I spent yesterday with the national grain reserve. Its depots bag grain and flour, and people still stack the sacks by hand. It will tender for 150 four-axis palletizing robot arms a year. Each stands on the floor between a bagging line and several pallets. Every figure below will be measured at acceptance.

- **Load and reach:** 180 kg including the gripper, at a nominal 3200 mm from the waist's axis.
- **Heights:** 2000 mm from that axis, the tool flange works from 500 to 2200 mm above the floor.
- **Level:** the flange stays within 1° of level under full load.
- **Turning:** waist and flange each turn at least 300° either way from the middle.
- **Speed:** at least 110°/s at the waist, 100°/s at the arm's joints and 300°/s at the flange, for two shifts a day.
- **Supply:** 380 V three-phase, drawing 9.5 kW in use. The control cabinet stands apart and comes from others, so the leads must unplug at the robot.
- **Place:** an existing concrete plinth, 1000 × 1100 mm. The depots' lifting gear allows 1600 kg.
- **Grippers they already own:** eight M10 screws on a 224 mm circle, a 40 mm centring boss, and a 10 mm pin on the same circle, midway between two screws. They need air at 6 bar and have an eight-pole M12 plug.
- **Safety:** ISO 10218-1. Nothing may sink when power fails, and the travel limits must hold at full load and speed.
- **Surroundings:** indoors, with heavy flour and grain dust. Depots are switched off for up to three months between harvests, and must restart without re-teaching.
- **Upkeep:** the reserve must buy spares by open tender, so bearings, seals and motors need common sizes that several makers sell. A depot fitter must be able to change a motor on site.

**Design reasoning**

## What 180 kg at 3.2 m asks

The shoulder stands 350 mm ahead of the waist's axis and 750 mm up. The lower arm is 1280 mm long, the forearm 1400 mm, and the flange hangs 260 mm ahead of the wrist pivot. With the lower arm 74° forward and the elbow opened by 60°, the reach is 350 + 1230 + 1358 + 260 = 3199 mm.

The payload weighs 180 × 9.81 = 1766 N. Because the wrist never tilts, the 260 mm does not load shoulder or elbow. The payload's lever at the shoulder is 2.59 m, which makes 4.6 kN m. With the links' own weight the shoulder needs about 10.5 kN m, an estimate to be confirmed by weighing.

## Four choices that set the layout

| Question | Taken | Alternative | Why it loses |
|---|---|---|---|
| Keeping the flange level | two parallelograms of rods | a driven tilt axis | It must hold 1766 × 0.26 = 459 N m all day. A second drive of the flange's size gives 420 N m and hangs 22 kg more on the tip. |
| Driving the elbow | motor and reducer at the elbow | crank and link from the turntable | It saves 108 kg × 9.81 × 1.23 m = 1.3 kN m at the shoulder. But at 60° opening its link works on only half the crank's length (sin 30°), and it adds another rod. |
| Relieving the shoulder | springs | counterweight | 6 kN m at 0.6 m behind the axis takes 1 t, which breaks the mass limit. |
| Cables through the waist | flat coil | twisted bundle | About 0.5 m of free height would twist 660° per metre at ±330°. |

## Motors against loads

Each figure is motor torque × ratio × 0.85, cut where the reducer allows less.

| Axis | Needed | Rated / peak, N m |
|---|---|---|
| Waist, 137:1 | acceleration only; payload inertia 180 × 3.2² = 1840 kg m² | 3136 / 7840 |
| Shoulder, 151:1 | 10.5 kN m, of which the balancer leaves at most 5.3 (estimate) | 6160 / 12320 |
| Elbow, 151:1 | payload 1766 × 1.4 = 2.5 kN m; about 3.6 with the links | 4900 / 12250 |
| Flange, 52:1 | a 1.2 × 0.8 m layer of 180 kg has 31 kg m² | 420 / 1060 |

The reducers' own main bearings carry the joints. Their moment ratings must be confirmed with the supplier.

## Springs behind the shoulder

Two nested compression springs, about 65 N/mm together, pull an eye 240 mm from the shoulder. They give about 12.6 kN with the arm upright and 25 kN at full forward lean. There the line of pull passes 240 mm from the axis: 25 × 0.24 = 6 kN m. Upright, the line passes almost through the axis, where little help is needed. The rod moves 193 mm; a buffer ends its stroke at 244 mm, before the springs go solid.

## The linkage's dead point

The top rod acts on a 488 mm lever and would fold flat with the forearm 38° above level. The controller therefore stops the forearm at 27.5°. There the rod's arm is 488 × sin 10.4° = 88 mm, and about 0.6 kN m from load and wrist pulls it with 7 kN. On the rod's 1110 mm² that is 6 MPa of plain pull; bending, as the bosses stand beside the rod, comes on top and has yet to be added. With the lower arm upright the flange then stands at 750 + 1280 + 646 − 170 = 2506 mm.

Each rod pivot has two tapered roller bearings back to back. The top rod's bosses are 90 mm long, against 50 mm at the rear rod, because its 7 kN acts beside the boss and tilts it. The rear rod's pull does so too, but with the arm fully back it is at most 0.6 / 0.162 = 3.7 kN.

## Two turns of cable in the base

The leads lie one above another, 9 × 108 mm, and wind six turns round a 160 mm drum. The thickest flexing lead is 8 mm, so it bends at ten times its thickness. The coil should allow 425° on its shorter side. No fixed stop can allow this travel, so the controller stops the waist at 330°, a geared cam switch opens the stop circuit at 335°, and the brake should halt the arm by 390°. That spares 35° of the coil; a limit at 360° would leave only about 5°.

From the turntable a 42 mm conduit runs through the lower arm to the elbow. A 25 mm one goes on through the forearm with the wrist's leads, the tool lead and the air hose.

Flour that falls past the leads would reach the coil, so a split rubber seal closes the riser's mouth round them, with putty between those that share a sleeve. The riser collar covers the cable tube's end all round and is bedded in sealant on the deck; a mere bridge would leave the gap between riser and tube open.

## Pieces and processes at 150 a year

Sand patterns pay at this number; dies do not.

| Pieces | Material | Process, and what it asks |
|---|---|---|
| Base, turntable, lower arm, elbow plate, rods, rod bracket, balancer barrel, lid and eye | ductile iron | sand cast, machined; draft, cores, raised lands |
| Forearm, wrist bracket | aluminium A356 | sand cast, T6, machined; iron would weigh 2.6 times as much beyond the elbow |
| Pins, elbow shaft, balancer rod | 42CrMo4 | turned, ground; journals hardened, rod chromed |
| Caps, seal rings, spacers, piston, motor adapters, cable tube, pinion washer, tool flange | C45 | turned, most also drilled; tool flange milled too, adapters ground |
| Waist wheel and pinion | 16MnCr5 | hobbed, case hardened, ground; room for the hob to run out |
| Balancer springs | spring steel | hot coiled, ends ground, shot peened |
| Rod bushes | phosphor bronze | turned |
| Panel, covers, conduit stand, riser | S235 | laser cut, stand bent; riser sawn from tube |
| Guide plates; gaskets; wrist shims | acetal; foam; stainless 304 | laser cut |
| Cable drum, riser collar | PA12 | sintered from powder, no tooling |
| Battery board | FR4 | etched, soldered |

Bought: motors on the usual 180 and 130 mm frames, reducers, bearings 32008, 32012, 61824 and GE40, standard seals, a riser seal made to order for its leads, polyurethane buffers, switches and connectors.

## Building and servicing it

1. Bolt the waist reducer and cable tube to the base, lower the turntable on, then fit drum, cassette and waist motor.
2. Fit the shoulder drive, then the lower arm with the balancer's eye already on its pin.
3. Add the forearm with its drive, the elbow shaft and the wrist.
4. Close the balancer in a press and screw its rod into the eye as the arm comes upright.
5. Add elbow plate, rod bracket and rods; wind in the harness from the connector box, and close the riser's seal round it.

All four motors sit outside and come off singly. Each takes its brake with it, so the arm must be propped before the shoulder's or the elbow's motor comes off. That is enough at the elbow, where only weight pulls. At the shoulder a prop alone cannot keep the springs from lifting an unloaded arm, so a 24 mm steel pin, not in the model yet, is to come with the robot and lock that joint both ways. With the arm upright it goes through an ear on the housing into the arm's stop dog, 247 mm from the axis. There the forearm with its load gives at most 3.6 kN m and the springs 12.6 × 0.034 = 0.4, so the pin carries 4.0 / 0.247 = 16 kN. Across the 7 mm gap that bends it with 16 000 × 7 / 1357 = 83 MPa. If the motor is dead, its brake is opened in short pulses, with the arm on the depot's lifting gear, until the pin goes in.

## Check against the brief

| Target | Verdict |
|---|---|
| 180 kg at 3200 mm | reach met: 3199 mm is within 0.1% of the nominal 3200; torque not shown: the shoulder's spare 6160 − 5300 = 860 N m is only 8% of the estimated 10.5 kN m, so the links must be weighed before release |
| 500–2200 mm high at 2000 mm | met: up to 2498 mm; 500 mm needs 30° of lean and 28° of elbow closing |
| Level within 1° | to be tested; estimated 0.5° at the top |
| 300° either way | met: ±330° at the waist, and ±360° at the flange, if the gripper's own loop of hose and lead allows it there |
| Speeds | 132, 119 and 346°/s at 3000 rpm; to be tested under full load, as the motors reach their rated power at half that speed (7500 W / 48 N m = 156 rad/s, or 1490 rpm); first the maker's curve must show the shoulder's 5300 / (151 × 0.85) = 41 N m at 2517 rpm, plus what acceleration takes |
| Two shifts | estimated holding torques are under rating; life to be calculated from the depots' duty, then tested |
| 380 V, 9.5 kW | voltage met; draw to be worked out over a working cycle, then tested, as the motors total 21 kW |
| Leads unplug | met, at a panel on the base |
| Plinth | size met: 839 × 948 mm over feet and connectors; the anchors stand 500 − 373 = 127 mm from its edge, so find their pull in a full-speed stop first; their hold in the old concrete is to be tested |
| 1600 kg | met: 1370 kg |
| Grippers | flange met; air and socket end on the wrist, which does not turn, so the gripper needs its own loop; the reserve must be asked whether its grippers have one |
| Power failure | met on the estimated weights: brakes hold 72 × 151 = 10.9 kN m against 5.3 and 3.6 |
| Travel limits, ISO 10218-1 | missed: a full-speed hit may bend parts, see below; to be tested once they are stronger; the waist has only switches, where the standard asks for provision for adjustable mechanical stops, which must be designed |
| Dust | explosion safety open: flour dust can ignite, so the reserve must name the zone, and motors and switches must be rated for it; sealing to be tested: bearings and reducers are sealed, the panel is gasketed, and seal and collar close the riser's top over the cable coil |
| Three months off | met on paper: an AA lithium cell of about 2.4 Ah at 0.4 mA lasts 6000 h switched off, or two such breaks |
| Common spares | met for bearings and seals, except the riser's split seal, which is made to order for its leads, and the 48 × 62 and 55 × 72 seals, drawn 7 mm wide where DIN 3760 has 8, and the 70 × 85 one, which it does not list, so their seats must change; the motors' frames are common too, but a winding for 3000 rpm must be ordered, and the reserve be asked whether it accepts that; the reducers have makers' own flanges |
| Motor change | met once the pin is made that locks the shoulder with the arm upright, if its brake can still be opened to bring it there |

Weak spots:
- A full-speed hit on the forward stop is estimated at 245 kN. It would bring a lug as deep as the back stop's, 62 mm, to about yield at the root. This one is 78 mm deep, which leaves (62 / 78)² = 63% of the stress. The hit's estimated 5.9 kJ all but fills the block's 6 kJ, so a larger block must be picked. Lug and buffer need inspection afterwards.
- A full-speed hit on the rise stop with the arm leant back can bend the rear rod and its bracket. The controller's limit is what guards the linkage. The block's estimated 80 kN, 272 mm from the elbow, become 80 × 0.272 / 0.162 = 134 kN in the rod, so rod, pins, pivot bearings, elbow plate, bracket and the turntable's cradle must all be sized for that hit. The mass limit leaves 230 kg for it, but the shoulder's rating only (6160 − 5300) / (9.81 × 1.23) = 71 kg at the elbow.

Open points, not yet in the model that follows:
- Its release waits for the rear rod with all that carries its pull from elbow plate to cradle, for the waist's stops, the forward buffer, the seals' seats and the shoulder's pin, for the links' weights, the top rod's bending and the motor's curve, and for the answers on motors, grippers and dust zone.

design.py (build123d, millimetres) builds the pieces and their assembly, and ends with product, the parts list, where each made piece names the folder of its shop programs. Its other words: bodies: what moves as one, the first standing still; joins: how the copies of a body hold; joints: a tree, each at 0 in the pose drawn; stops: copies that meet at the end of a range; loops: pins that close a linkage; couples: gears, screws, belts and cables; springs: their two ends; cables: drawn only; order: each copy with the way it comes from, and how far; show: about six seconds of the product at work; stands: false if it is held, hung or bolted down; mounted: what a wall, door or bench holds; yearly: how many are made in a year; spec: the ratings, loads, sizes and flows of such a product; drives: what moves each axis; tools: tool points with their payload; unit: two parts of one bought reducer or screw. Part 1 of 5:

FILE: design.py
"""Four-axis palletizing robot, 180 kg at 3200 mm.

Links, and the pieces on their pivots, are drawn in a side frame: X toward the tail, Y up, Z toward the side of the
levelling rods. Base and turntable are drawn upright. A casting's body takes the stock that is left on its machined faces.
"""

import functools
import math
from bisect import bisect
from collections import namedtuple
from itertools import accumulate

from build123d import *


def polar(radius, angle, centre=(0, 0)):
    return centre[0] + radius * math.cos(math.radians(angle)), centre[1] + radius * math.sin(math.radians(angle))


def circle_of(count, diameter, first=0, centre=(0, 0)):
    return [polar(diameter / 2, first + 360 * k / count, centre) for k in range(count)]


def clusters(diameter, middles, count, step):
    return [polar(diameter / 2, middle + step * (k - (count - 1) / 2)) for middle in middles for k in range(count)]


# Holes open at the level "top" of their frame, in a face that looks along side * Z.
# kind: through, blind, tap, tap through, ream or ream through. spot: diameter and height of a counterbore that stands on "top".
Holes = namedtuple("Holes", "spots top side d depth kind spot frame", defaults=(None, Plane.XY))
# A milled or bored seat. lead: its lead-in chamfer; a seat that goes through has it at both ends.
Seat = namedtuple("Seat", "at top side d depth lead through frame", defaults=(1, False, Plane.XY))
# A milled slot with round ends, which lie about the two spots.
Slot = namedtuple("Slot", "spots top side d depth lead frame", defaults=(0.5, Plane.XY))
PITCH = {3: 0.5, 4: 0.7, 5: 0.8, 6: 1, 8: 1.25, 10: 1.5, 12: 1.75, 14: 1.5, 16: 2, 20: 1.5, 24: 3, 30: 2, 35: 1.5, 55: 2}
CLEAR = {3: 3.4, 4: 4.5, 5: 5.5, 6: 6.6, 8: 9, 10: 11, 12: 13.5, 16: 17.5}
SLIP, REGISTER = 0.04, 0.1  # off a spigot's diameter: in a bored seat, and in a milled one
# Between a motor and its reducer lie three spigots. Those of motor and adapter are ground, and their seats ground and bored; the reducer's
# is h7 in H7, as it is sold. The two seats in the housing are cut in one set-up, so the input gear runs within 0.06.
CENTRING, CASE_PLAY = 0.02, 0.08
SPOT = 1.5  # the depth of a spot face
DRAFT = 1.5
SIDE = Plane.XZ
PLAN, BELOW = [Plane((0, 0, 0), x_dir=(1, 0, 0), z_dir=(0, up, 0)) for up in (1, -1)]  # in the side frame
ORIGIN = (0, 0)

# ---- Axes and links
SHOULDER = (-350, 750)
LOWER_ARM, FOREARM = 1280, 1400
WRIST_AHEAD, WRIST_DROP = 260, 170
UPPER_LEVER = (-385, 300)  # from the elbow, and from the wrist pivot, to the top rod
LOWER_LEVER = (520, 200)  # from the shoulder, and from the elbow, to the rear rod
LEAN, RISE, BASE_TURN = 2, 0.5, -3.4
ELBOW = polar(LOWER_ARM, 90 + LEAN, SHOULDER)
WRIST = polar(FOREARM, 180 - RISE, ELBOW)
WAIST_RANGE, SHOULDER_RANGE, ELBOW_RANGE, FLANGE_RANGE = (-330, 330), (-52, 74), (-50, 60), (-360, 360)
# The flange stands 2500 high with the forearm at TOP_RISE. There the top rod has an arm of 90 and pulls 7 kN, and 180 kg tilt the flange
# by 0.5 degrees (0.2 at 2340). The linkage would fold flat at 38 degrees: the rise stop halts the forearm short of that, and should the
# loaded wrist droop meanwhile, the catch in its fork takes it at CATCH_RISE.
TOP_RISE, CATCH_RISE = 27.5, 35

# ---- Passive pivots: two tapered roller bearings back to back in a boss, between a seal ring and a cap
# cup: its width. back, front: the least bores that may bear on the cup's two faces and clear the cage.
Pivot = namedtuple("Pivot", "bore outside width cup back front boss shank seal thread nut nut_high cover circle dome room")
ROD_PIVOT = Pivot(40, 68, 19, 14.5, 60, 65, 50, 48, 62, 35, 52, 9, 112, 92, 68, 12)  # bearing 32008 to ISO 355, locknut KMK7
TOP_PIVOT = ROD_PIVOT._replace(boss=90)  # the top rod's bearings stand wide apart, against the tilt of its pull
ELBOW_PIVOT = Pivot(60, 95, 23, 17.5, 85, 91, 90, 70, 85, 55, 75, 13, 146, 128, 110, 15)  # bearing 32012 to ISO 355, locknut KMK11
COVER_THICK, COVER_SCREW, COVER_ROOF = 10, 8, 7
CONE_SUNK, CAGE_ROOM, SEAL_WIDTH = 2, 4, 7
PIVOT_GAP, EYE_THICK, EYE_RADIUS, BOSS_RADIUS = 20, 45, 50, 58
PIN_FLANGE, PIN_FLANGE_THICK, PIN_CIRCLE, PIN_SCREW = 86, 10, 70, 6
RELIEF_WIDTH, RELIEF_DEPTH = 3, 1.4
NIPPLE = 6
SHIM = 0.5  # under the wrist pins; picked from 0.2 to 0.8 until their bearings have no play
# The balancer rocks on two spherical plain bearings GE40 to ISO 12240-1. They put no thrust on the cradle, follow its pins as they
# tilt (0.4 degrees of the 7 allowed), and slide on them by SIDE_PLAY
BALL_OUTSIDE, BALL_SPHERE, BALL_WIDTH, BALL_RACE, BALL_SUNK, BALL_RELIEF, SIDE_PLAY = 62, 53, 28, 22, 4, 56, 0.3
RACE_GRIP = 0.03  # the races are pressed into N7 bores; the pins' shoulders keep the bearings from walking out

# ---- Distances from the arm's middle plane toward the rods
CAST_BACK, HOUSING_BACK, HOUSING_FLOOR, HOUSING_FACE = 34, 36, 66, 102
ARM_FACE, ARM_PILOT, ARM_SEAT = 175, 6, 205
PLATE_IN = 294
PLATE_OUT = PLATE_IN + ROD_PIVOT.boss
FRONT_BOSS_IN = PLATE_OUT - TOP_PIVOT.boss
HUB_IN = PLATE_OUT + 10 - ELBOW_PIVOT.boss  # the hub's bearings stand wide apart, against the tilt of the rise stop
TOP_ROD_IN = FRONT_BOSS_IN - PIVOT_GAP - EYE_THICK
REAR_ROD_IN = PLATE_OUT + PIVOT_GAP
BRACKET_IN = REAR_ROD_IN + EYE_THICK + PIVOT_GAP
BALANCER_SIDE = 228
EAR_IN = BALANCER_SIDE + ROD_PIVOT.boss / 2 + PIVOT_GAP

# ---- Servo motors: flange, spigot and shaft to the usual 180 and 130 frames
Motor = namedtuple("Motor", "square corner flange spigot circle screw shaft reach key end_screw stack brake encoder")
BIG_MOTOR = Motor(180, 230, 18, 114.3, 200, 12, 35, 79, 10, 12, 215, 55, 40)
LONG_MOTOR = BIG_MOTOR._replace(stack=330)
SMALL_MOTOR = Motor(130, 166, 12, 110, 145, 8, 22, 55, 6, 6, 105, 35, 28)
MOTOR_SPIGOT, MOTOR_COLLAR, SOCKET_HIGH, PLUG_HIGH = 4, 6, 18, 40
POWER_SOCKET, ENCODER_SOCKET = 30, 20

# ---- Cycloidal reducers. The elbow's sits in the forearm's hub, with its motor on the far side
Reducer = namedtuple("Reducer", "case spigot circle output output_spots output_screw cord")
CLUSTERS = (30, 150, 270)
SHOULDER_REDUCER = Reducer(420, 340, 384, 300, clusters(242, CLUSTERS, 5, 10.5) + clusters(196, CLUSTERS, 2, 14.5), 12, 154)
ELBOW_REDUCER = Reducer(360, 284, 318, 250, clusters(180, (90, 210, 330), 3, 20), 16, 140)
# Under the elbow shaft's flange twelve M12 join the nine M16: together they pass 21 kN m by friction, 1.75 times the drive's peak
SUNK_SPOTS, SUNK_HEAD = [polar(92, middle + side * step) for middle in CLUSTERS for side in (-1, 1) for step in (12, 26)], (20, 13)
CASE_THICK, CASE_SPIGOT, CASE_SCREWS = 70, 28, 16
INPUT_HUB, INPUT_SEAL = 55, 72
ADAPTER, ADAPTER_THICK, ADAPTER_SPIGOT, ADAPTER_CIRCLE, ADAPTER_SEAT = 236, 20, 100, 212, 284
MOTOR_FACE = HOUSING_BACK - ADAPTER_THICK
# Grease goes right through each reducer: in by a plug on its output side, and out by the lower of two on the motor's
PLUG_SPOTS, GREASE_WAY = circle_of(2, 256, 67.5), 8.5
ELBOW_SUMP, ELBOW_WELL, ELBOW_GREASE_ANGLE, ELBOW_GREASE_LEVEL = (130, 3), 54, 30, 193
WRIST_SUMP, WRIST_WELL, WRIST_GREASE_ANGLE, WRIST_GREASE_LEVEL, WRIST_GREASE_FLAT = (74, 2), 31, 180, -9.5, 124
DOWEL, DOWEL_LENGTH = 10, 20
SHOULDER_DOWEL, ELBOW_DOWEL, WAIST_DOWEL = polar(110, 180), polar(90, 270), polar(120, 15)
DOWEL_FLOAT, DOWEL_SLOT_DEPTH = 1, 13  # a pilot centres each reducer; its dowel only clocks it, in a slot that points at the axis
WASHER, SEALING_WASHER = (13, 24, 2.5), (12.7, 18, 1.5)  # M12: bore, outside, thickness
PLUG, PLUG_SPOT = 10, (18, SPOT)
TAPER_PLUG, TAPER_PLUG_SUNK, TAPER_PLUG_LENGTH = 14, 8, 10  # DIN 906: it seals in its thread, so it suits a face as cast

# ---- End stops: polyurethane blocks, which meet cast lugs OVERRUN beyond a joint's range
# With 180 kg at full speed, rotor and weight counted:   energy    squeeze   force    past contact
#   J2 forward, arm on turntable                         5.9 kJ    48        245 kN   11 degrees
#   J2 back                                              2.0 kJ    28        145 kN   6
#   J3 either way, arm on forearm                        2.0 kJ    41        105 kN   10
#   rise, forearm on elbow plate                         1.2 kJ    30        80 kN    6.5, to 34.5; the stalled drive gets to 31
# radius, angle, level: of the block's middle, on the link that carries it. way: 1 if it looks anticlockwise.
Stop = namedtuple("Stop", "radius angle level way")
STOP_LEVEL, OVERRUN, RISE_OVERRUN = 138, 1, 0.5
FORWARD_STOP, BACK_STOP = Stop(258, 106, STOP_LEVEL, 1), Stop(258, 64, STOP_LEVEL, -1)
OPENING_STOP, CLOSING_STOP = Stop(226, 2, STOP_LEVEL, 1), Stop(226, -36, STOP_LEVEL, -1)
RISE_STOP = Stop(272, 100, 210, 1)
BUFFER, BUFFER_LENGTH, BUFFER_PLATE, BUFFER_WELL = (80, 66), 100, 8, 20
BUFFER_END, BUFFER_FLAT, SEAT_STOCK = BUFFER_LENGTH / 2, BUFFER[1] / 2 + 1, 3
DOG_END, LUG_END, HORN_END = STOP_LEVEL - BUFFER[1] / 2, STOP_LEVEL + BUFFER[1] / 2, RISE_STOP.level + BUFFER[1] / 2
FORWARD_LUG = 16  # so much deeper is the lug of the shoulder's forward stop, which 245 kN would else bring to about yield
# Plans from a block's middle: outward, and the way it looks.
LUG_PLAN, LUG_FOOT = [(-42, BUFFER_END, 6), (42, BUFFER_END, 6), (20, 112, 10), (-64, 112, 6)], [(-50, -20), (52, 40, 12), (26, 122, 20), (-100, 136)]
HORN_PLAN = [(-62, BUFFER_END - 1.2, 8), (42, BUFFER_END - 1.2, 8), (42, 70, 10), (10, 92, 12), (34, 114, 10), (32, 138, 10), (-62, 138, 10), (-62, 114, 10), (-34, 92, 12), (-62, 70, 10)]
HORN_FOOT = [(-110, 16), (52, 41, 14), (43, 147, 20), (-150, 147)]
# The feet on the forearm are cored from behind, up to POCKET_TOP.
LUG_POCKET, HORN_POCKET, POCKET_TOP = [(-28, 34, 8), (25, 61, 10), (10, 100, 10), (-54, 110, 8)], [(-82, 48, 8), (22, 62, 10), (18, 122, 10), (-16, 122, 10)], 62
RISE_PAD = [(-42, SEAT_STOCK + 2 - BUFFER_END, 4), (39, SEAT_STOCK + 2 - BUFFER_END, 4), (0, -124, 10), (-12, -96, 30), (-42, -68, 10)]
# The dogs' roots, from their joints. The shoulder's dog stands on the arm's back, which is thick there.
DOG_ROOT_LOW, SHOULDER_ROOT_TOP, ELBOW_ROOT_TOP = 177, 224, 228
SHOULDER_DOG_ROOT, SHOULDER_ROOT_END = (230, 150, 20, (0, 240)), 322
ELBOW_DOG_ROOT = [polar(150, 14), (*polar(272, -8), 10), (*polar(272, -27), 10), polar(150, -52)]

# ---- Zero marks: a pin goes through a reamed hole on each side of a joint, at 0 degrees
ZERO_PIN, ZERO_EAR, SHOULDER_ZERO, ELBOW_ZERO, WAIST_ZERO = 8, 30, (0, 250), (0, -204), 100
FLANGE_ZERO_PIN, FLANGE_ZERO = 6, (120, 0)
# With the arm upright, a pin of 24 goes through the housing's ear into the arm's dog, and locks the shoulder while its motor is off
LOCK_HOLE, LOCK_DEPTH, LOCK_EAR, SHOULDER_LOCK = 25, 28, 64, (22, 246)

# ---- O-rings, by their bores; each lies inside the screws of its joint
CORD, SQUEEZED, SPIGOT_PLAY = 3, 2.4, 0.4
ADAPTER_CORD, MOTOR_CORD, TUBE_CORD, CARRIER_CORD, WRIST_CASE_CORD, WRIST_OUTPUT_CORD = 102, 90, 102, 190, 176, 80

# ---- Waist
BASE_TOP, CARRIER_SEAT, CARRIER, CARRIER_CIRCLE = 280, 274, 300, 240
WAIST_CASE, WAIST_CASE_LOW, WAIST_CASE_HIGH, WAIST_SPIGOT, WAIST_SPIGOT_TOP, WAIST_CIRCLE = 444, 283, 313, 360, 360, 400
WAIST_SPOTS = circle_of(12, WAIST_CIRCLE, 6)
MODULE, WHEEL_TEETH, PINION_TEETH, BACKLASH = 2.5, 96, 25, 0.05
WHEEL_LOW, WHEEL_THICK, WHEEL_BORE, WHEEL_CIRCLE, PINION_FACE, PINION_HUB = 408, 26, 130, 156, 34, 52
WHEEL_BEARING, WHEEL_JOURNAL, WHEEL_BEARING_WIDTH, HUB_BORE = 150, 120, 16, 106  # the centre gear runs in two ball bearings 61824
WAIST_MOTOR_ANGLE = 81
WAIST_MOTOR_AT = polar(MODULE * (WHEEL_TEETH + PINION_TEETH) / 2, WAIST_MOTOR_ANGLE)
TUBE, TUBE_BORE, TUBE_FLANGE, TUBE_FLANGE_THICK, TUBE_CIRCLE = 100, 88, 150, 10, 128
TUBE_SEAL, TUBE_SEAL_WIDTH = 120, 12

# ---- Base
FOOT_THICK, BASE_PARTING, BASE_HALF, FOOT_REACH, FOOT_WIDTH, ANCHOR_REACH, ANCHOR_STEP, ANCHOR = 35, 28, 378, 507, 196, 452, 76, 22
BELL = [(364, BASE_PARTING), (362, 33), (304, 54), (272, 105), (262, 165), (258, 214), (230, BASE_TOP)]
BASE_ROOF = 244
BELL_ROOM = [(306, 0), (304, 18), (274, 44), (246, 101), (237, 165), (233, 204), (213, BASE_ROOF)]
LUGS, LUG_WIDTHS, LUG_TOP, LUG_LOW, LUG_REACH, LUG_CIRCLE = 18, (52, 34), 268, 206, 257, 490
STOP_DOG = (10.5, 18, 18)  # bore, outside, height
RATING_PAD, TUNNEL_HOLE = (36, 170, 4, (448, 0)), (325, -60)
SUMP, SUMP_DEPTH, DRAIN_ANGLE, DRAIN_LEVEL, DRAIN_FACE, DRAIN_WELL = 176, 4, 130, 259, 243, 79  # under the waist reducer
FLOOR_COVER, FLOOR_COVER_THICK, FLOOR_RECESS, FLOOR_CIRCLE = 656, 3, 10, 636  # it carries the cable cassette
TUNNEL_HALF, TUNNEL_TOP, TUNNEL_END, BOX_HALF, BOX_TOP, BOX_START, BOX_END, BOX_WALL = 160, 192, 345, 195, 236, 388, 474, 14
BOX_MIDDLE, BOX_MOUTH, PANEL, PANEL_THICK, GASKET_THICK = 132, (336, 150), (374, 190), 6, 6
GASKET_GAP, GASKET_STOP = 4, (5.3, 8)  # rings round the screws set the squeeze of the foam, which is thick enough for a face as cast
PANEL_SPOTS = [(x, y) for x in (-178, -60, 60, 178) for y in (-85, 85)]
CONNECTOR_SPOTS, CONNECTOR_WINDOW, CONNECTOR_HOLES, CONNECTOR_BACK = [(-128, 0), (-48, 0)], (35, 112), (32, 130), 22  # size 24B housings
AIR_SPOT, AIR_THREAD, EARTH_SPOT, EARTH_WASHER = (15, 35), 16, (15, -40), 0.7
EARTH_POST, EARTH_POST_FACE = (-152, -56), -50  # in the box, behind the panel
HATCH, HATCH_THICK, HATCH_WINDOW, HATCH_HOLES = (126, 106), PANEL_THICK, (96, 76), (110, 90)  # over the cell
BOARD, BOARD_THICK, BOARD_AT, BOARD_HOLES, BOARD_SOCKET, STANDOFF = (90, 70), 1.6, (105, 0), (80, 60), (-22, 0), 8
CELL_AT, CELL_PEGS = (28, 0), [(6, 23.25), (-6, -23.25)]  # holder of an AA cell

# ---- Cable cassette in the base
# The waist's leads lie one above another, laced to a band of spring strip, and wind like a clock spring between two plates, round a drum
# that a riser hangs from the deck, with no twist. A power lead is six single cores of continuous-flex ETFE wire, four of 4 mm2 and the brake's
# pair, in a braided screen and a sleeve. From the clamp to the drum they lie side by side, unspliced, so the lead is flat there and round elsewhere.
POWER_LEAD, THIN_LEAD, ENCODER_LEAD, TOOL_LEAD, SWITCH_LEAD = 15, 8, 6, 6, 5
FLAT_POWER_THICK, FLAT_POWER_HIGH, BAND = 6, 19, 1  # the band with its lacing
BEND_RATIO, FLEX_RATIO = 3.1, 10  # least bend radius, in thicknesses: of a conduit or a lead that lies still, and of a lead that flexes in the cassette
WAIST_LEADS = [*[POWER_LEAD] * 3, THIN_LEAD, *[ENCODER_LEAD] * 4, TOOL_LEAD, SWITCH_LEAD, THIN_LEAD]  # from below: power of J1 to J4, encoders, tool, dog switch, air
LEAD_HEIGHTS, THICKEST_LEAD = [FLAT_POWER_HIGH if d == POWER_LEAD else d for d in WAIST_LEADS], max(FLAT_POWER_THICK, THIN_LEAD)
FLAT_THICK, FLAT_HIGH, FLAT_TURNS, FLAT_EXIT = THICKEST_LEAD + BAND, sum(LEAD_HEIGHTS), 6, -93
DRUM, DRUM_WALL, DRUM_LOW, DRUM_NECK, DRUM_TOP, DRUM_WINDOW, DRUM_SCREWS = 2 * FLEX_RATIO * THICKEST_LEAD, 4, 54, 204, 228, (-95, -40), 217
GUIDE, GUIDE_THICK, GUIDE_BORE, POST_CIRCLE, POST, LOW_POST, HIGH_POST, POST_THREAD = 460, 6, DRUM + 4, 444, 12, 45, 115, 12
POST_SPOTS = circle_of(8, POST_CIRCLE)
CASSETTE_LOW = FLOOR_RECESS + LOW_POST + GUIDE_THICK
FLAT_LOW, CASSETTE_HIGH = CASSETTE_LOW + 1, CASSETTE_LOW + HIGH_POST
RISER, RISER_WALL, RISER_TOP, RISER_HUB, RISER_PLAY = 70, 5, 513, 84, 0.4
COLLAR_LOW, COLLAR_TOP, COLLAR_SCREWS, COLLAR_EARS, COLLAR_EAR_TOP, COLLAR_STEP = 496, 519, 505, (164, 26), 504, 140
COLLAR_RING, COLLAR_RING_TOP = TUBE + 14, 499  # over the tube's end, and under the heads of the collar's screws
RISER_SEAL_LOW, RISER_SEAL_RIM = 500, 509  # its rim grips the riser above the tips of those screws
# The harness's clamp is screwed to a rib in the tunnel, from the panel's side.
CLAMP_FACE, CLAMP_THICK, CLAMP_RIB, CLAMP_SPAN, CLAMP_SPOTS = 244, 20, (18, -110), (-134, -77), [(-122, 76), (-122, 152)]
# A geared cam switch under the drum counts the waist's turns.
SWITCH, SWITCH_AT, SWITCH_HIGH, SWITCH_HOLES, SWITCH_DRIVER, SWITCH_GLAND = (130, 80), (25, 0), 41, (110, 60), (60, 10), 20

# ---- Turntable
RING, RING_LOW, RING_TOP, NECK = 464, 299, 388, 364
DECK_LOW, DECK_TOP, DECK_PAD, DECK_HALF = 457, 485, 489, 250
GEAR_ROOM, GEAR_ROOM_TOP, PINION_ROOM, ACCESS = 316, 447, 80, 26
ACCESS_TOP, WAIST_PLUG_SPOTS = 628, [polar(120, 232), polar(120, 272)]
HOUSING, HOUSING_LAND, CAST_EDGE = 466, 426, 5
RING_EAR, RING_EAR_LOW, RING_EAR_TOP = (56, 80), 302, 330  # for the zero pin and the dog switch
DOG_SWITCH_AT, DOG_SWITCH, DOG_SWITCH_NUT = polar(LUG_CIRCLE / 2, WAIST_ZERO + 5), (12, 60), 4  # its face passes 2 over the dogs
TRUNNION = (SHOULDER[0] + 680, SHOULDER[1] - 20)
TRUNNION_HALF, TRUNNION_GAP = 150, 3
CRADLE_IN, CRADLE_OUT, CRADLE_PAD, CRADLE_BEND = 381, 405, 410, 105
WEB_BACK, WEB_PARTING, WEB_FACE, WEB_RIB = 37, 50, 63, 90
CRADLE_SIDE = [(-62, 440, 0), (-58, 502, 30), (-8, 592, 90), (96, 650, 45), (96, 778, 8), (300, 778, 0), (345, 690, 0), (128, 440, 0)]
CRADLE_POCKET, CRADLE_HOLES = [(8, 562, 3), (222, 562, 8), (262, 610, 8), (72, 610, 30)], [(80, 590), (193, 590)]
WEB_SIDE = [(-330, 560), (-205, 466, 30), (151, 466), (345, 690), (300, 772), (75, 794, 200), (-245, 938)]
WEB_FLANGE = [(-262, 938), (-270, 918), (68, 776, 220), (305, 755), (305, 777), (75, 800, 200), (-240, 943)]
WINDOW_FRONT, WINDOW_REAR, WINDOW_TOP = -122, 105, 690
COLUMN_SIDE = [(-340, 562), (-207, 462, 30), (WINDOW_FRONT, 462), (WINDOW_FRONT, 740), (-340, 740)]
SPINE_SIDE, SPINE_RING = [(-330, 558), (-206, 465), (WINDOW_FRONT - 1, 465), (WINDOW_FRONT - 1, 750), (-330, 750)], (414, 462)  # behind the column
SPINE_WAY, SPINE_BACK = -70, [(-80, -WEB_FACE), (450, -WEB_FACE), (450, 62), (200, 62, 120), (-80, -WEB_FACE + 8)]  # its back falls away from the foot
BUTTRESS_AT, BUTTRESS_THICK, BUTTRESS_TOP, BUTTRESS_REACH = 144, 28, 665, 80  # behind the web
KEEL_ROWS, KEEL_LOW = [(50, 180, 255), (400, 128, 212)], 445  # under the barrel: level, rear of its foot and of its crest
GUSSETS = {21: (226, 236, 22), 141: (226, 236, 22), 171: (204, 226, 56), 201: (204, 222, 56), 231: (226, 244, 22), 321: (222, 216, 56)}  # angle: reach at foot and head, thickness
CORE_HOLE_AT, CORE_HOLE, COLUMN_FACE, WEB_BOSS = (-160, 538), 50, HOUSING_FACE - 5, (-62, 790)
SPINE_POCKET, KEEL_POCKET, KEEL_POCKET_AT, KEEL_POCKET_TOP = (-196, 528), 44, polar(134, 321), 485  # they core out the two thickest places
WEB_CLAMP_SPOTS, DECK_CLAMP_SPOTS = [(10, 765), (80, 735)], [(-10, -280), (-105, -210), (-170, -208), (150, 205)]
CLIP_BAND, CLIP_WIDTH, CLIP_TAB, SMALL_CLIP_TAB = 3, 20, 36, 26  # rubber-lined P-clips
GLAND_LEVEL, GLAND_NOSE, GLAND_HEX, GLAND_FLANGE, GLAND_STEP, GLAND_LENGTH = 712, 24, 54, (96, 60, 8), 76, 44  # the conduit's end fittings
STAND_WAY, STAND_AT, STAND_WIDTH, STAND_THICK, STAND_FOOT, STAND_HIGH, STAND_HOLES = 149, (254, -130), 72, 4, 50, 200, (-30, 44)  # it holds the conduit behind the waist motor

# ---- Rod bracket, from its pivot
BRACKET_FOOT, BRACKET_JOG, BRACKET_SPAN, BRACKET_THICK = -328, (-124, -66), (-60, 46), 30
BRACKET_SPOTS = [(-7 + x, -256 + y) for x in (-25, 25) for y in (-54, 0, 54)]
BRACKET_DOWELS = [(-7, -229), (-7, -283)]
BRACKET_AT = (SHOULDER[0] + LOWER_LEVER[0], SHOULDER[1] + LOWER_LEVER[1])

# ---- Lower arm: rows of (along, half width, outer face)
ARM_ROWS = [(70, 160, 312), (150, 154, 311), (260, 151, 309), (700, 142, 298), (1040, 132, 289), (1130, 133, 287), (1215, 143, 285)]
ARM_BACK, ARM_PARTING, ARM_WALL, ARM_CORNER = 182, 204, 16, (20, 30)
SHOULDER_HUB, SHOULDER_RECESS, ELBOW_HUB, ELBOW_RECESS, ELBOW_RIM = 358, 326, 320, 292, (288, 238)
EYE_AT = polar(240, -7)
EYE_GRIP = 0.04  # the balancer's pull swings round its overhung pin, so the pin is pressed into the ear and cannot rock on its screws
ARM_HOLE, ARM_HOLES, ARM_PADS, PAD_SIZE, PAD_STEP = 80, (369, 876), (274, 941), (86, 36), 52
CONDUIT, CONDUIT_EXIT, CONDUIT_HOLE = 42, (1088, 238), 62
LOOP_CLIP, SLEEVE = (95, 830), 32  # where the conduit is clamped again, on the arm's back; the leads in their braided sleeve
HOLDER_HIGH, HOLDER_THICK, HOLDER_RIB = 34, 22, (CONDUIT - 3, 2.5)  # the rib lies in a corrugation of the conduit
ELBOW_FLANGE, ELBOW_FLANGE_THICK, ELBOW_PILOT = 216, 20, 65

# ---- Forearm: rows of (along, bottom, top, half width)
FOREARM_ROWS = [(-1395, -42, 42, 58), (-1330, -33, 63, 58), (-1260, -20, 81, 64), (-1180, -12, 91, 71), (-1060, -14, 94, 79), (-780, -40, 97, 88),
                (-460, -74, 103, 93), (-300, -100, 107, 94), (-210, -126, 112, 95), (-150, -152, 126, 96), (-90, -163, 150, 96)]
FOREARM_WALL, FOREARM_FLANK = 11, 20  # the top rod pulls beside the arm, so the flanks are the thicker walls
FOREARM_HUB, FOREARM_RECESS, FOREARM_BACK = 382, 356, -98
FOREARM_SIDE_HOLES = [((-865, 30), 64), ((-275, 0), 84)]
FOREARM_UNDER_HOLES, UNDER_HOLE, NECK_SLOT = (-1000, -680, -365), 56, (-1290, 90, 36)
WRIST_CONDUIT, LEAD_HOLE, GROMMET_GROOVE = 25, ((-1170, 40), 38), FOREARM_FLANK + 4
ROOT_CLIP, ROOT_CLIP_WAY, ROOT_CLIP_PAD = (78, 230), 180, FOREARM_BACK  # where that conduit is clamped, over the elbow
TIP_HALF = 72
HOSE_LUG, HOSE_LUG_SIZE, HOSE_LUG_FACES = (232, -55), (90, 104), (-16, 4)  # radius and angle of the hole where the conduit ends
CATCH_NOSE, CATCH_LEDGE, CATCH_HALF = [(-45, -8), (-81, -8, 2), (-72, -38, 8), (-30, -38)], (-113, -65, 10), 40  # as they meet, from the wrist pivot

# ---- Wrist, from its pivot
WRIST_HALF, WRIST_THICK, WRIST_NOSE, FORK_HALF, FORK_DEPTH, FRAME_THICK = 152, 56, -380, 94, -88, 46
WRIST_PAD = WRIST_HALF + 3
WRIST_PARTING, NECK_FOOT = -8, 174
WRIST_FRAME = [(WRIST_NOSE, -WRIST_THICK, 8), (0, -WRIST_THICK), (0, 40), (-250, NECK_FOOT), (WRIST_NOSE, NECK_FOOT)]
WRIST_WINDOW = [(-310, 6, 8), (-46, 6, 15), (-310, 157, 12)]
POST_RIB, POST_RIB_THICK = [(-6, 63), (170, 63, 100), (250, 88), (250, 120), (-6, 120)], 30  # behind the frame's post: height, and distance from the middle plane
WRIST_BOSS_OUT = TOP_ROD_IN - PIVOT_GAP
NECK_POCKET, NECK_POCKET_AT, NECK_POCKET_FLOOR = 42, (-338, 226), 128  # it cores out the neck from behind
WRIST_PIN_FLANGE, WRIST_PIN_CIRCLE = 100, 80
WRIST_CASE, WRIST_BODY, WRIST_CIRCLE, WRIST_OUTPUT, WRIST_CASE_TOP, WRIST_CASE_FLANGE, WRIST_SPIGOT = 226, 190, 208, 150, -64, 20, 12
WRIST_MOTOR_FACE, WRIST_POCKET, WRIST_THROAT, WRIST_PLUG_CIRCLE = -20, 176, 70, 154
TOOL_FLANGE, TOOL_THICK, TOOL_CIRCLE, TOOL_RECESS, TOOL_PILOT = 250, 20, 224, 40, 3
OUTPUT_CIRCLE, OUTPUT_STEP, OUTPUT_POCKET = 110, 20, (20, 11)
OUTPUT_MIDDLES = (0, 120, 240)
WRIST_OUTPUT_SPOTS, WRIST_DOWEL = clusters(OUTPUT_CIRCLE, OUTPUT_MIDDLES, 3, OUTPUT_STEP), polar(OUTPUT_CIRCLE / 2, 60)
WRIST_CLAMP_SPOTS, WRIST_CLIP_SCREW, WRIST_CLIP_WAY = [(-130, -80), (-350, 98)], (-125, 101), 220
WRIST_AIR_SPOT, AIR_PORT, TOOL_SOCKET_SPOT, TOOL_SOCKET = (-158, 78), 14, (-215, 128), 20  # the gripper takes air, 24 V and signals under the plate

# ---- Levelling rods and elbow plate: I sections
ROD_DEEP, ROD_THICK, BAR_DEEP, BAR_THICK, FLANGE_THICK, WEB_THICK, PLATE_HUB = 58, 38, 52, 48, 8, 12, 76
LEG_OFFSET = (42, 5)  # of a leg's middle line below the hub and below its corner
PLATE_WEB = (-2, 15)  # its back and its face, from the middle of the bars
FRONT_BAY, FRONT_BAY_BACK, HUB_CLEAR = 42, 262, 170  # the strut and the bars ahead of it are solid behind, and deeper beyond the arm's hub

# ---- Balancer, along its axis from the trunnion toward the tail
BARREL, BARREL_BORE, BARREL_MOUTH, BARREL_END, BARREL_FLOOR, BARREL_FLANGE = 256, 226, -316, 310, 296, 26
LID, LID_SQUARE, LID_THICK, LID_SPIGOT, LID_SNOUT, SNOUT = 296, 260, 22, 230, 262, (92, 104)  # the snout's tip and root
LID_SPOTS = clusters(270, (45, 135, 225, 315), 3, 11)
LIFT_BOSS, PLATE_HOLES = 118, [(-284, 0), (-284, 28), (-266, 40), (-266, -40)]  # along the barrel, and round it
PULL_ROD, PULL_HEAD, PULL_HEAD_THICK, PULL_KEY, PULL_THREAD = 50, 64, 14, 17, 30
BUSH, BUSH_LENGTH, BUSH_FLANGE, BUSH_FLANGE_THICK, WIPER, WIPER_WIDTH = 60, 36, 64.5, 4, 65, 8
PISTON, PISTON_FACE, PISTON_THICK, SPRING_STEP = 220, 274, 16, 14
PISTON_FRONT, PISTON_BACK = PISTON_FACE - 2 * SPRING_STEP, PISTON_FACE + PISTON_THICK
THRUST_WASHER, ROD_BUFFER, ROD_BUFFER_LENGTH = (51, 66, 3), 90, 56
STROKE = PISTON_FRONT - ROD_BUFFER_LENGTH - BARREL_MOUTH - LID_SNOUT  # the rod's buffer keeps the springs from going solid; the arm's stop comes first
Spring = namedtuple("Spring", "outer wire coils free fitted")
SPRING_ROOM = PISTON_FACE - BARREL_MOUTH - 6
OUTER_SPRING, INNER_SPRING = Spring(216, 24, 11.5, 780, SPRING_ROOM), Spring(160, 18, 15, 735, SPRING_ROOM - 2 * SPRING_STEP)
EYE_BLOCK, EYE_BLOCK_SIZE = (60, 96), (92, 70)
EYE = polar(math.hypot(*EYE_AT), math.degrees(math.atan2(EYE_AT[1], EYE_AT[0])) + LEAN, SHOULDER)
EYE_REACH = math.dist(EYE, TRUNNION)
BALANCER_TILT = math.degrees(math.atan2(TRUNNION[1] - EYE[1], TRUNNION[0] - EYE[0]))
PULL_ROD_NOSE = EYE_BLOCK[1] - EYE_REACH


# ======== Features

def outline(corners):
    """A sketch through corners (x, y) or (x, y, radius)."""
    with BuildSketch() as sketch:
        Polygon(*[c[:2] for c in corners][::1 if sum(a[0] * b[1] - a[1] * b[0] for a, b in zip(corners, [*corners[1:], corners[0]])) > 0 else -1], align=None)
        for c in corners:
            if len(c) > 2 and c[2]:
                fillet(sketch.vertices().sort_by_distance((*c[:2], 0))[0], c[2])
    return sketch.sketch


def disc(diameter, *spots):
    with BuildSketch() as sketch:
        with Locations(*(spots or [ORIGIN])):
            Circle(diameter / 2)
    return sketch.sketch


def oblong(width, height, radius=0, at=ORIGIN):
    return outline([(at[0] + x * width / 2, at[1] + y * height / 2, radius) for x, y in ((-1, -1), (1, -1), (1, 1), (-1, 1))])


def bar(start, end, width):
    """A strip between two points."""
    angle = math.degrees(math.atan2(end[1] - start[1], end[0] - start[0]))
    return outline([polar(width / 2, angle + turn, point) for point, turn in ((start, -90), (end, -90), (end, 90), (start, 90))])


def slotted(start, end, width):
    """A strip with round ends about two points."""
    with BuildSketch() as sketch:
        SlotCenterPoint([(a + b) / 2 for a, b in zip(start, end)], end, width)
    return sketch.sketch


def corners_of(face):
    """The vertices at which a face's outline has a kink."""
    ways = lambda v: [e.tangent_at(0 if (e @ 0 - Vector(v)).length < 1e-4 else 1) for e in face.edges() if min((e @ t - Vector(v)).length for t in (0, 1)) < 1e-4]
    return [v for v in face.vertices() if len(w := ways(v)) == 2 and abs(w[0].dot(w[1])) < 0.9995]


def corner_edges(part):
    """The edges at which two faces meet with a kink."""
    normals = lambda edge: [face.normal_at(edge @ 0.5) for face in part.faces() if any(edge.is_same(e) for e in face.edges())]
    return [edge for edge in part.edges() if len(n := normals(edge)) == 2 and n[0].dot(n[1]) < 0.99]


def blended(sketch, radius):
    """The sketch with its kinks rounded."""
    return Sketch([face.fillet_2d(radius, kinks) if (kinks := corners_of(face)) else face for face in sketch.faces()])


def slab(sketch, start, end, draft=0, edge=0, frame=Plane.XY, mode=Mode.ADD):
    """Extrudes a sketch from one level of the frame to another; it narrows by the draft, and its last edge is rounded."""
    solids, way = [], Vector(0, 0, end - start)
    for face in sketch.faces():
        solid = Solid.extrude(face.moved(Pos(Z=start)), way)
        if draft:
            solid = solid.draft([f for f in solid.faces() if abs(f.normal_at().Z) < 0.5], Plane((0, 0, start), z_dir=way), draft)
        if edge:
            solid = solid.fillet(edge, solid.edges().group_by(Axis.Z)[-1 if end > start else 0])
        solids.append(solid.moved(frame.location))
    return add(solids, mode=mode)


def rounded_slab(sketch, low, high, edge, frame=Plane.XY):
    """A slab without draft that is rounded at both rims."""
    solid = Solid.extrude(sketch.face().moved(Pos(Z=low)), (0, 0, high - low))
    rims = solid.edges().group_by(Axis.Z)
    return add(solid.fillet(edge, rims[0] + rims[-1]).moved(frame.location))


def cast_slab(sketch, low, parting, high, edge=0, frame=Plane.XY, draft=DRAFT):
    """A slab with draft to both sides of its parting."""
    for end in (low, high):
        slab(sketch, parting, end, draft, edge, frame)


def broken(profile):
    """A turned profile (radius, z) or (radius, z, chamfer) as plain points."""
    points = []
    for before, here, after in zip([profile[-1], *profile], profile, [*profile[1:], profile[0]]):
        size = here[2] if len(here) > 2 else 0
        points += [tuple(h + (o - h) * size / math.dist(here[:2], other[:2]) for h, o in zip(here[:2], other)) for other in (before, after)] if size else [here[:2]]
    return points


def spun(section, frame=Plane.XY, mode=Mode.ADD):
    """Revolves a half section (radius, z) about the frame's Z."""
    return add(Solid.revolve((Plane.XZ * section).face(), 360, Axis.Z).moved(frame.location), mode=mode)


def turned(profile, frame=Plane.XY, mode=Mode.ADD):
    return spun(outline(broken(profile)), frame, mode)


def ring_profile(inside, outside, low, high, chamfer=0):
    return [(inside / 2, low, chamfer * bool(inside)), (outside / 2, low, chamfer), (outside / 2, high, chamfer), (inside / 2, high, chamfer * bool(inside))]


def mouths(feature):
    """Where each hole or seat opens, with Z out of the metal."""
    spots = [feature.at] if isinstance(feature, Seat) else feature.spots
    return [feature.frame.location * Pos(*spot, feature.top) * Rot(90 - 90 * feature.side, 0, 0) for spot in spots]


def drilled_depth(holes):
    return holes.depth + {"tap": 2.5 * PITCH.get(holes.d, 0), "ream": 2}.get(holes.kind, 0)


def slot_room(slot):
    """What the cutter takes out, with the lead-in."""
    with BuildPart(mode=Mode.PRIVATE) as room:
        for width, depth, draft in ((slot.d, slot.depth, 0), (slot.d + 2 * slot.lead, slot.lead, 45)):
            slab(slotted(*slot.spots, width), slot.top, slot.top - slot.side * depth, draft, frame=slot.frame)
    return room.part


def cut(*features):
    """Drills holes, and sinks seats and slots. A blind hole ends in the drill's point."""
    tools = {Seat: [], Slot: [], Holes: []}
    for f in features:
        r = f.d / 2
        if isinstance(f, Slot):
            tools[Slot].append(slot_room(f))
            continue
        if isinstance(f, Seat):
            foot = [(r, f.lead - f.depth), (r + f.lead, -f.depth)] if f.through and f.lead else [(r, -f.depth)]
            profile = [(0, 0), (r + f.lead, 0), *[(r, -f.lead)] * bool(f.lead), *foot, (0, -f.depth)]
        else:
            core, deep = r - PITCH[f.d] / 2 if f.kind == "tap" else r, drilled_depth(f)
            mouth = [(0, f.spot[1]), (f.spot[0] / 2, f.spot[1]), (f.spot[0] / 2, 0), (r, 0)] if f.spot else [(0, 0), (r, 0)]
            thread_end = [(r, -f.depth), (core, -f.depth)] if f.kind == "tap" else []
            profile = [*mouth, *thread_end, (core, -deep), (0, -deep - (0 if "through" in f.kind else 0.6 * core))]
        tool = Solid.revolve((Plane.XZ * outline(profile)).face(), 360, Axis.Z)
        tools[type(f)] += [tool.moved(place) for place in mouths(f)]
    for group in filter(None, tools.values()):
        add(group, mode=Mode.SUBTRACT)


def cord_seat(bore, at, top, side, play=0, frame=Plane.XY):
    """The counterbore that squeezes an O-ring by a fifth. play: what the piece over it stands off."""
    return Seat(at, top, side, bore + 2 * CORD + 0.4, SQUEEZED - play, 0, frame=frame)


def dowel_slot(dowel, centre, top, side):
    """The slot for a reducer's dowel, whose place is given from the reducer's centre."""
    radius, angle = math.hypot(*dowel), math.degrees(math.atan2(dowel[1], dowel[0]))
    return Slot([polar(radius + way * DOWEL_FLOAT, angle, centre) for way in (-1, 1)], top, side, DOWEL + REGISTER, DOWEL_SLOT_DEPTH)


def radial(angle, level):
    """A frame whose Z points away from the waist's axis."""
    return Plane((0, 0, level), x_dir=(0, 0, 1), z_dir=(*polar(1, angle), 0))


def stop_frame(stop, turn=0, place=Pos()):
    """On a block's middle, with X outward, when its link has turned so far about the place."""
    return Plane(place * Rot(0, 0, stop.angle + turn) * Pos(X=stop.radius))


def facing(stop, plan):
    return outline([(x, stop.way * y, *radius) for x, y, *radius in plan])


def buffer_seat(stop, centre=ORIGIN):
    """The tapped hole in the milled flat on which a block stands."""
    return Holes([ORIGIN], -stop.way * BUFFER_END, stop.way, 12, 25, "tap", frame=Plane(stop_frame(stop, 0, Pos(*centre)).location * Pos(Z=stop.level) * Rot(-90, 0, 0)))


def buffer_flat(seat):
    """It is open toward the dog's end; the shoulder at its root keeps the block from turning."""
    slab(oblong(2 * BUFFER[0], 3 * BUFFER_FLAT, at=(0, BUFFER_FLAT / 2)), seat.top, seat.top + seat.side * 2 * SEAT_STOCK, frame=seat.frame, mode=Mode.SUBTRACT)


def dog_plan(stops):
    """Between the seats of two blocks that stand back to back."""
    corners = [stop_frame(stop).from_local_coords((edge * BUFFER[0] / 2, stop.way * (SEAT_STOCK - BUFFER_END))) for stop in stops for edge in (-stop.way, stop.way)]
    return outline([(corner.X, corner.Y, 4) for corner in corners])


def stop_lug(stop, limit, parting, back, place=Pos(), deeper=0):
    """The lug that a block meets, just after the lower arm has turned to its limit against the housing."""
    frame = stop_frame(stop, limit + stop.way * OVERRUN, place)
    foot, plan = [[(x, y + deeper * (y > 100), *radius) for x, y, *radius in corners] for corners in (LUG_FOOT, LUG_PLAN)]
    with BuildPart() as lug:
        cast_slab(facing(stop, foot), back, parting, HOUSING_FACE - 4, frame=frame)
        slab(facing(stop, [(x, y - 0.5, radius) for x, y, radius in plan]), HOUSING_FACE - 5, LUG_END, 1, 3, frame)
        fillet(lug.edges(Select.NEW), 4)
    return lug.part


def zero_ear(spot, centre, parting, back, frame=Plane.XY):
    """On a housing's rim, for the zero pin."""
    inward = [0.85 * v for v in spot]
    cast_slab(disc(ZERO_EAR, *shifted([spot], centre)) + bar(*shifted([spot, inward], centre), ZERO_EAR), back, parting, HOUSING_FACE - 4, frame=frame, draft=1)


def threads(*patterns):
    """The female threads of hole patterns, as the product lists them."""
    return [{"male": False, "d": h.d, "pitch": PITCH[h.d], "from": list(m.position), "to": list((m * Pos(Z=-h.depth)).position)}
            for h in patterns if isinstance(h, Holes) and "tap" in h.kind for m in mouths(h)]


def thread(male, d, start, end, pitch=None):
    return {"male": male, "d": d, "pitch": pitch or PITCH[d], "from": list(start), "to": list(end)}


def shifted(spots, by):
    return [(x + by[0], y + by[1]) for x, y in spots]

def between(rows, along):
    """The values of a table of rows at a place along it, on a smooth curve that never overshoots."""
    k = min(max(bisect([r[0] for r in rows], along) - 1, 0), len(rows) - 2)
    rate = lambda i, j: (rows[i + 1][j] - rows[i][j]) / (rows[i + 1][0] - rows[i][0])

    def slope(i, j):
        p, q = rate(max(i - 1, 0), j), rate(min(i, len(rows) - 2), j)
        return 2 * p * q / (p + q) if p * q > 0 else 0

    h = rows[k + 1][0] - rows[k][0]
    t = (along - rows[k][0]) / h
    return [(1 + 2 * t) * (1 - t) ** 2 * rows[k][j] + t * (1 - t) ** 2 * h * slope(k, j) + t * t * (3 - 2 * t) * rows[k + 1][j] + t * t * (t - 1) * h * slope(k + 1, j)
            for j in range(1, len(rows[0]))]


def stations(start, end, count):
    return [start + (end - start) * k / (count - 1) for k in range(count)]


def cast_section(left, right, low, parting, high, radii, lean=DRAFT):
    """A rounded box section whose sides lean in from the parting."""
    slope = math.tan(math.radians(lean))
    below, above = slope * (parting - low), slope * (high - parting)
    return outline([(left + below, low, radii[0]), (right - below, low, radii[0]), (right, parting), (right - above, high, radii[1]), (left + above, high, radii[1]), (left, parting)])


def gear_outline(teeth):
    """Involute teeth of 20 degrees, the first on +X."""
    pitch = MODULE * teeth / 2
    base, root, tip = pitch * math.cos(math.radians(20)), pitch - 1.25 * MODULE, pitch + MODULE
    involute = lambda r: math.tan(a := math.acos(min(base / r, 1))) - a
    half = lambda r: math.degrees((math.pi * MODULE / 2 - BACKLASH) / (2 * pitch) + involute(pitch) - involute(r))
    radii, step = stations(root, tip, 6), 360 / teeth
    with BuildLine() as tooth:
        for side in (-1, 1):
            Spline([polar(r, side * half(r)) for r in radii])
        ThreePointArc(*[polar(tip, side * half(tip)) for side in (-1, 0, 1)])
        ThreePointArc(polar(root, half(root)), polar(root, step / 2), polar(root, step - half(root)))
    return Face(Wire([edge.rotate(Axis.Z, k * step) for k in range(teeth) for edge in tooth.edges()]))


# ======== Base

PANEL_FRAME = Plane((BOX_END, 0, BOX_MIDDLE), x_dir=(0, 1, 0), z_dir=(1, 0, 0))
DIAGONALS = (45, 135, 225, 315)
LUG_SPOTS = circle_of(LUGS, LUG_CIRCLE, WAIST_ZERO)
BASE_CUTS = {
    "carrier seat": Seat(ORIGIN, BASE_TOP, 1, CARRIER, BASE_TOP - CARRIER_SEAT),
    "tube flange seat": Seat(ORIGIN, BASE_ROOF, -1, TUBE_FLANGE + 6, 2, 0),
    "cord seat": cord_seat(TUBE_CORD, ORIGIN, BASE_ROOF + 2, -1),
    "sump": Seat(ORIGIN, CARRIER_SEAT, 1, SUMP, SUMP_DEPTH, 0),
    "tube bore": Seat(ORIGIN, CARRIER_SEAT - SUMP_DEPTH, 1, TUBE, CARRIER_SEAT - SUMP_DEPTH - BASE_ROOF - 2 - SQUEEZED, 1, True),
    "drain well": Holes([polar(DRAIN_WELL, DRAIN_ANGLE)], CARRIER_SEAT - SUMP_DEPTH, 1, 10, CARRIER_SEAT - SUMP_DEPTH - DRAIN_LEVEL, "blind"),
    "drain way": Holes([ORIGIN], DRAIN_FACE, 1, TAPER_PLUG - PITCH[TAPER_PLUG], DRAIN_FACE - DRAIN_WELL + 4, "blind", frame=radial(DRAIN_ANGLE, DRAIN_LEVEL)),
    "drain": Holes([ORIGIN], DRAIN_FACE, 1, TAPER_PLUG, 22, "tap", frame=radial(DRAIN_ANGLE, DRAIN_LEVEL)),
    "cover recess": Seat(ORIGIN, 0, -1, FLOOR_COVER + 4, FLOOR_RECESS, 0),
    "cover screws": Holes(circle_of(6, FLOOR_CIRCLE, 30), FLOOR_RECESS, -1, 6, 12, "tap"),
    "carrier screws": Holes(circle_of(12, CARRIER_CIRCLE), BASE_ROOF + 2, -1, CLEAR[16], 30, "through", (28, 2)),
    "tube screws": Holes(circle_of(4, TUBE_CIRCLE, 45), BASE_ROOF + 2, -1, 8, 14, "tap"),
    "dowel slot": dowel_slot(WAIST_DOWEL, ORIGIN, CARRIER_SEAT, 1),
    "clamping holes": Holes(circle_of(8, 380, 22.5), BASE_TOP, 1, 9, BASE_TOP - BASE_ROOF, "through"),
    "anchors": Holes([polar(k * ANCHOR_STEP, a + 90, polar(ANCHOR_REACH, a)) for a in DIAGONALS for k in (-1, 1)], FOOT_THICK, 1, ANCHOR, FOOT_THICK, "through"),
    "lifting holes": Holes([polar(ANCHOR_REACH, a) for a in DIAGONALS], FOOT_THICK, 1, 24, FOOT_THICK, "tap through"),  # for eye bolts DIN 580 M24
    "zero hole": Holes(LUG_SPOTS[:1], LUG_TOP, 1, ZERO_PIN, 16, "ream"),
    "lug holes": Holes(LUG_SPOTS[1:], LUG_TOP, 1, 10, 20, "tap"),
    "tunnel hole": Holes([TUNNEL_HOLE], TUNNEL_TOP, 1, 6, 7, "tap"),
    "panel screws": Holes(PANEL_SPOTS, 0, 1, 5, 10, "tap", frame=PANEL_FRAME),
    "earth screw": Holes([EARTH_POST], EARTH_POST_FACE, 1, 6, 12, "tap", frame=PANEL_FRAME),
    "clamp screws": Holes(CLAMP_SPOTS, CLAMP_FACE, 1, 6, CLAMP_RIB[0], "tap through", frame=Plane.YZ),
}


def bell_section(points):
    """The half section of the bell: a flare between a straight foot and a straight collar."""
    with BuildSketch() as sketch:
        with BuildLine():
            Polyline(points[-2], points[-1], (0, points[-1][1]), (0, points[0][1]), points[0], points[1])
            Spline(points[1:-1])
        make_face()
    return sketch.sketch


def connector_box(wall=0):
    """The cable tunnel and the box at its end; with a wall, the room inside. The core forms the panel's face, so that has no draft."""
    rows = [(150, TUNNEL_HALF, TUNNEL_TOP, 0), (TUNNEL_END + wall / 2, TUNNEL_HALF, TUNNEL_TOP, 28), (BOX_START + wall / 2, BOX_HALF, BOX_TOP, 30), (BOX_END + 10, BOX_HALF, BOX_TOP, 0)]
    floor, end = BASE_PARTING + wall, BOX_END - 1.5 * wall
    with BuildPart() as box:
        slab(outline([(x, side * (half - wall), radius) for side in (-1, 1) for x, half, _, radius in rows[::-side]]), floor, BOX_TOP + 10, DRAFT)
        slab(outline([(100, 0), (100, TUNNEL_TOP - wall), *[(x, top - wall, radius) for x, _, top, radius in rows[1:3]], (end, BOX_TOP - wall), (end, 0)]), -250, 250, frame=SIDE, mode=Mode.INTERSECT)
        fillet([e for e in box.edges() if e.bounding_box().min.Z > 100 and e.bounding_box().size.Y < 100], 22 - wall)
    return box.part


def base_solid(stock=0):
    inner = BASE_HALF * math.sqrt(2) - FOOT_WIDTH / 2
    corners = [(*polar(side * FOOT_WIDTH / 2, a + 90, polar(reach, a)), radius) for a in DIAGONALS
               for reach, side, radius in ((inner, -1, 70), (FOOT_REACH, -1, 20), (FOOT_REACH, 1, 20), (inner, 1, 70))]
    with BuildPart() as bell:
        spun(bell_section(BELL))
        add(connector_box())
        fillet([e for e in bell.edges(Select.NEW) if e.bounding_box().max.Z > FOOT_THICK + 5], 15)
    with BuildPart() as lug:
        loft([Plane.XY.offset(level) * outline([(210, -width / 2), (reach, -width / 2, 6), (reach, width / 2, 6), (210, width / 2)])
              for level, reach, width in zip((LUG_LOW, LUG_TOP), (LUG_REACH, LUG_REACH - 1.5), LUG_WIDTHS)], ruled=True)
    with BuildPart() as base:
        slab(outline(corners), BASE_PARTING, FOOT_THICK, DRAFT, 5)
        slab(outline(corners), BASE_PARTING, -stock, DRAFT)
        add(bell.part)
        slab(oblong(*RATING_PAD), BOX_TOP - 1, BOX_TOP + 2, 5)
        with PolarLocations(0, LUGS, WAIST_ZERO):
            add(lug.part)
    return base.part


def base_room():
    with BuildPart() as room:
        spun(bell_section(BELL_ROOM))
        add(connector_box(BOX_WALL))
        slab(oblong(*BOX_MOUTH, 12), -30, 0, frame=PANEL_FRAME)
        # a post for the earth screw, and a rib for the harness's clamp
        slab(oblong(24, 50, 4, (BOX_END + EARTH_POST_FACE - 12, EARTH_POST[0] - 12)), BASE_PARTING, BOX_MIDDLE + EARTH_POST[1] + 13, mode=Mode.SUBTRACT)
        slab(oblong(CLAMP_RIB[0], 60, 4, (CLAMP_FACE - CLAMP_RIB[0] / 2, CLAMP_RIB[1] - 30)), CASSETTE_LOW, TUNNEL_TOP, mode=Mode.SUBTRACT)
    return room.part


def make_base():
    with BuildPart() as base:
        add(base_solid())
        add(base_room(), mode=Mode.SUBTRACT)
        cut(*BASE_CUTS.values())
    return base.part


def corner_spots(size, centre=ORIGIN):
    return [(centre[0] + x * size[0] / 2, centre[1] + y * size[1] / 2) for x in (-1, 1) for y in (-1, 1)]


FLOOR_HOLES = {name: Holes(spots, 0, -1, CLEAR[d], FLOOR_COVER_THICK, "through") for name, spots, d in (
    ("cover screws", BASE_CUTS["cover screws"].spots, 6), ("post screws", POST_SPOTS, 5), ("switch screws", corner_spots(SWITCH_HOLES, SWITCH_AT), 5))}
GUIDE_HOLES = Holes(POST_SPOTS, GUIDE_THICK, 1, CLEAR[5], GUIDE_THICK, "through")


def make_floor_cover():
    with BuildPart() as cover:
        slab(disc(FLOOR_COVER), 0, FLOOR_COVER_THICK)
        cut(*FLOOR_HOLES.values())
    return cover.part


# ======== Cable cassette

def make_guide_plate():
    with BuildPart() as plate:
        slab(disc(GUIDE) - disc(GUIDE_BORE), 0, GUIDE_THICK)
        cut(GUIDE_HOLES)
    return plate.part


# Drum and collar are held on the riser by two screws each, at these angles and levels.
DRUM_PINS, COLLAR_PINS = [(angle, DRUM_SCREWS) for angle in (0, 90)], [(WAIST_MOTOR_ANGLE + 180 + side * 45, COLLAR_SCREWS) for side in (-1, 1)]
HUB_SEAT, RISER_BORE = RISER_HUB / 2 - 0.5, RISER - 2 * RISER_WALL
RISER_HOLES = [Holes([ORIGIN], RISER / 2, 1, 6, RISER_WALL + 0.5, "tap through", frame=radial(*pin)) for pin in DRUM_PINS + COLLAR_PINS]
COLLAR_HOLES = Holes(circle_of(2, COLLAR_STEP, WAIST_MOTOR_ANGLE + 90), COLLAR_EAR_TOP, 1, CLEAR[6], COLLAR_EAR_TOP - DECK_PAD + 1, "through")


def hub_hole(pin):
    return Holes([ORIGIN], HUB_SEAT, 1, CLEAR[6], HUB_SEAT - RISER / 2 + 1, "through", (11, 1), radial(*pin))


def make_riser():
    with BuildPart() as riser:
        slab(disc(RISER) - disc(RISER_BORE), DRUM_NECK, RISER_TOP)
        cut(*RISER_HOLES)
    return riser.part


def make_cable_drum():
    """The leads go in at its window, and gather under the neck. The slots take the straps round their band."""
    outside, inside, socket, eaves = DRUM / 2, DRUM / 2 - DRUM_WALL, (RISER + RISER_PLAY) / 2, CASSETTE_HIGH + GUIDE_THICK + 1
    with BuildPart() as drum:
        turned([(0, DRUM_LOW), (outside, DRUM_LOW, 1), (outside, eaves), (RISER_HUB / 2, DRUM_NECK - 4), (RISER_HUB / 2, DRUM_TOP, 1), (socket, DRUM_TOP, 1), (socket, DRUM_NECK),
                (RISER_BORE / 2, DRUM_NECK), (RISER_BORE / 2, DRUM_NECK - 4), (inside, eaves - 3), (inside, CASSETTE_LOW), (0, CASSETTE_LOW)])
        slab(outline([ORIGIN, *[polar(DRUM, angle) for angle in DRUM_WINDOW]]), CASSETTE_LOW, CASSETTE_HIGH, mode=Mode.SUBTRACT)
        for level in (CASSETTE_LOW + 3, CASSETTE_HIGH - 3):
            slab(oblong(4, 10), inside - 2, outside + 1, frame=radial(DRUM_WINDOW[1] + 20, level), mode=Mode.SUBTRACT)
        slab(oblong(SWITCH_DRIVER[0] + 2, SWITCH_DRIVER[1] + RISER_PLAY), DRUM_LOW, CASSETTE_LOW, mode=Mode.SUBTRACT)
        cut(*map(hub_hole, DRUM_PINS))
    return drum.part


def make_riser_collar():
    """It covers the end of the cable tube, which stands still, and gives the leads a round mouth."""
    socket, mouth = (RISER + RISER_PLAY) / 2, RISER_BORE / 2
    with BuildPart() as collar:
        slab(oblong(*COLLAR_EARS, 10), DECK_PAD - 1, COLLAR_EAR_TOP, frame=Plane.XY.rotated((0, 0, WAIST_MOTOR_ANGLE + 90)))
        slab(disc(COLLAR_RING), DECK_PAD - 1, COLLAR_RING_TOP)
        slab(disc(TUBE + 8), DECK_PAD - 1, COLLAR_LOW, mode=Mode.SUBTRACT)
        slab(disc(RISER + 8), COLLAR_LOW, COLLAR_EAR_TOP, mode=Mode.SUBTRACT)
        spun(outline([(socket + 1, COLLAR_LOW), (RISER_HUB / 2, COLLAR_LOW), (RISER_HUB / 2, COLLAR_TOP, 3), (mouth, COLLAR_TOP, 5), (mouth, RISER_TOP), (socket, RISER_TOP), (socket, COLLAR_LOW + 1)]))
        cut(COLLAR_HOLES, *map(hub_hole, COLLAR_PINS))
    return collar.part


# What passes the riser's mouth: the sleeve, J2's two leads and the dog switch's.
RISER_LEADS = [(SLEEVE, (8, -3)), (POWER_LEAD, (-16, 6)), (ENCODER_LEAD, (-13, -9)), (SWITCH_LEAD, (-10, 19))]


def make_riser_seal():
    """It is split, and closes the riser's mouth round the leads."""
    r = RISER_BORE / 2
    with BuildPart() as seal:
        turned([(0, RISER_SEAL_LOW), (r - 1, RISER_SEAL_LOW), (r - 1, RISER_SEAL_RIM), (r, RISER_SEAL_RIM), (r, RISER_TOP), (0, RISER_TOP)])
        for d, spot in RISER_LEADS:
            slab(disc(d, spot), RISER_SEAL_LOW, RISER_TOP, mode=Mode.SUBTRACT)
    return seal.part


# The stand's upright has its outer face on x = 0, and its foot points to -X.
STAND_FRAME = Plane(Rot(0, 0, STAND_WAY) * Pos(*STAND_AT, DECK_TOP))
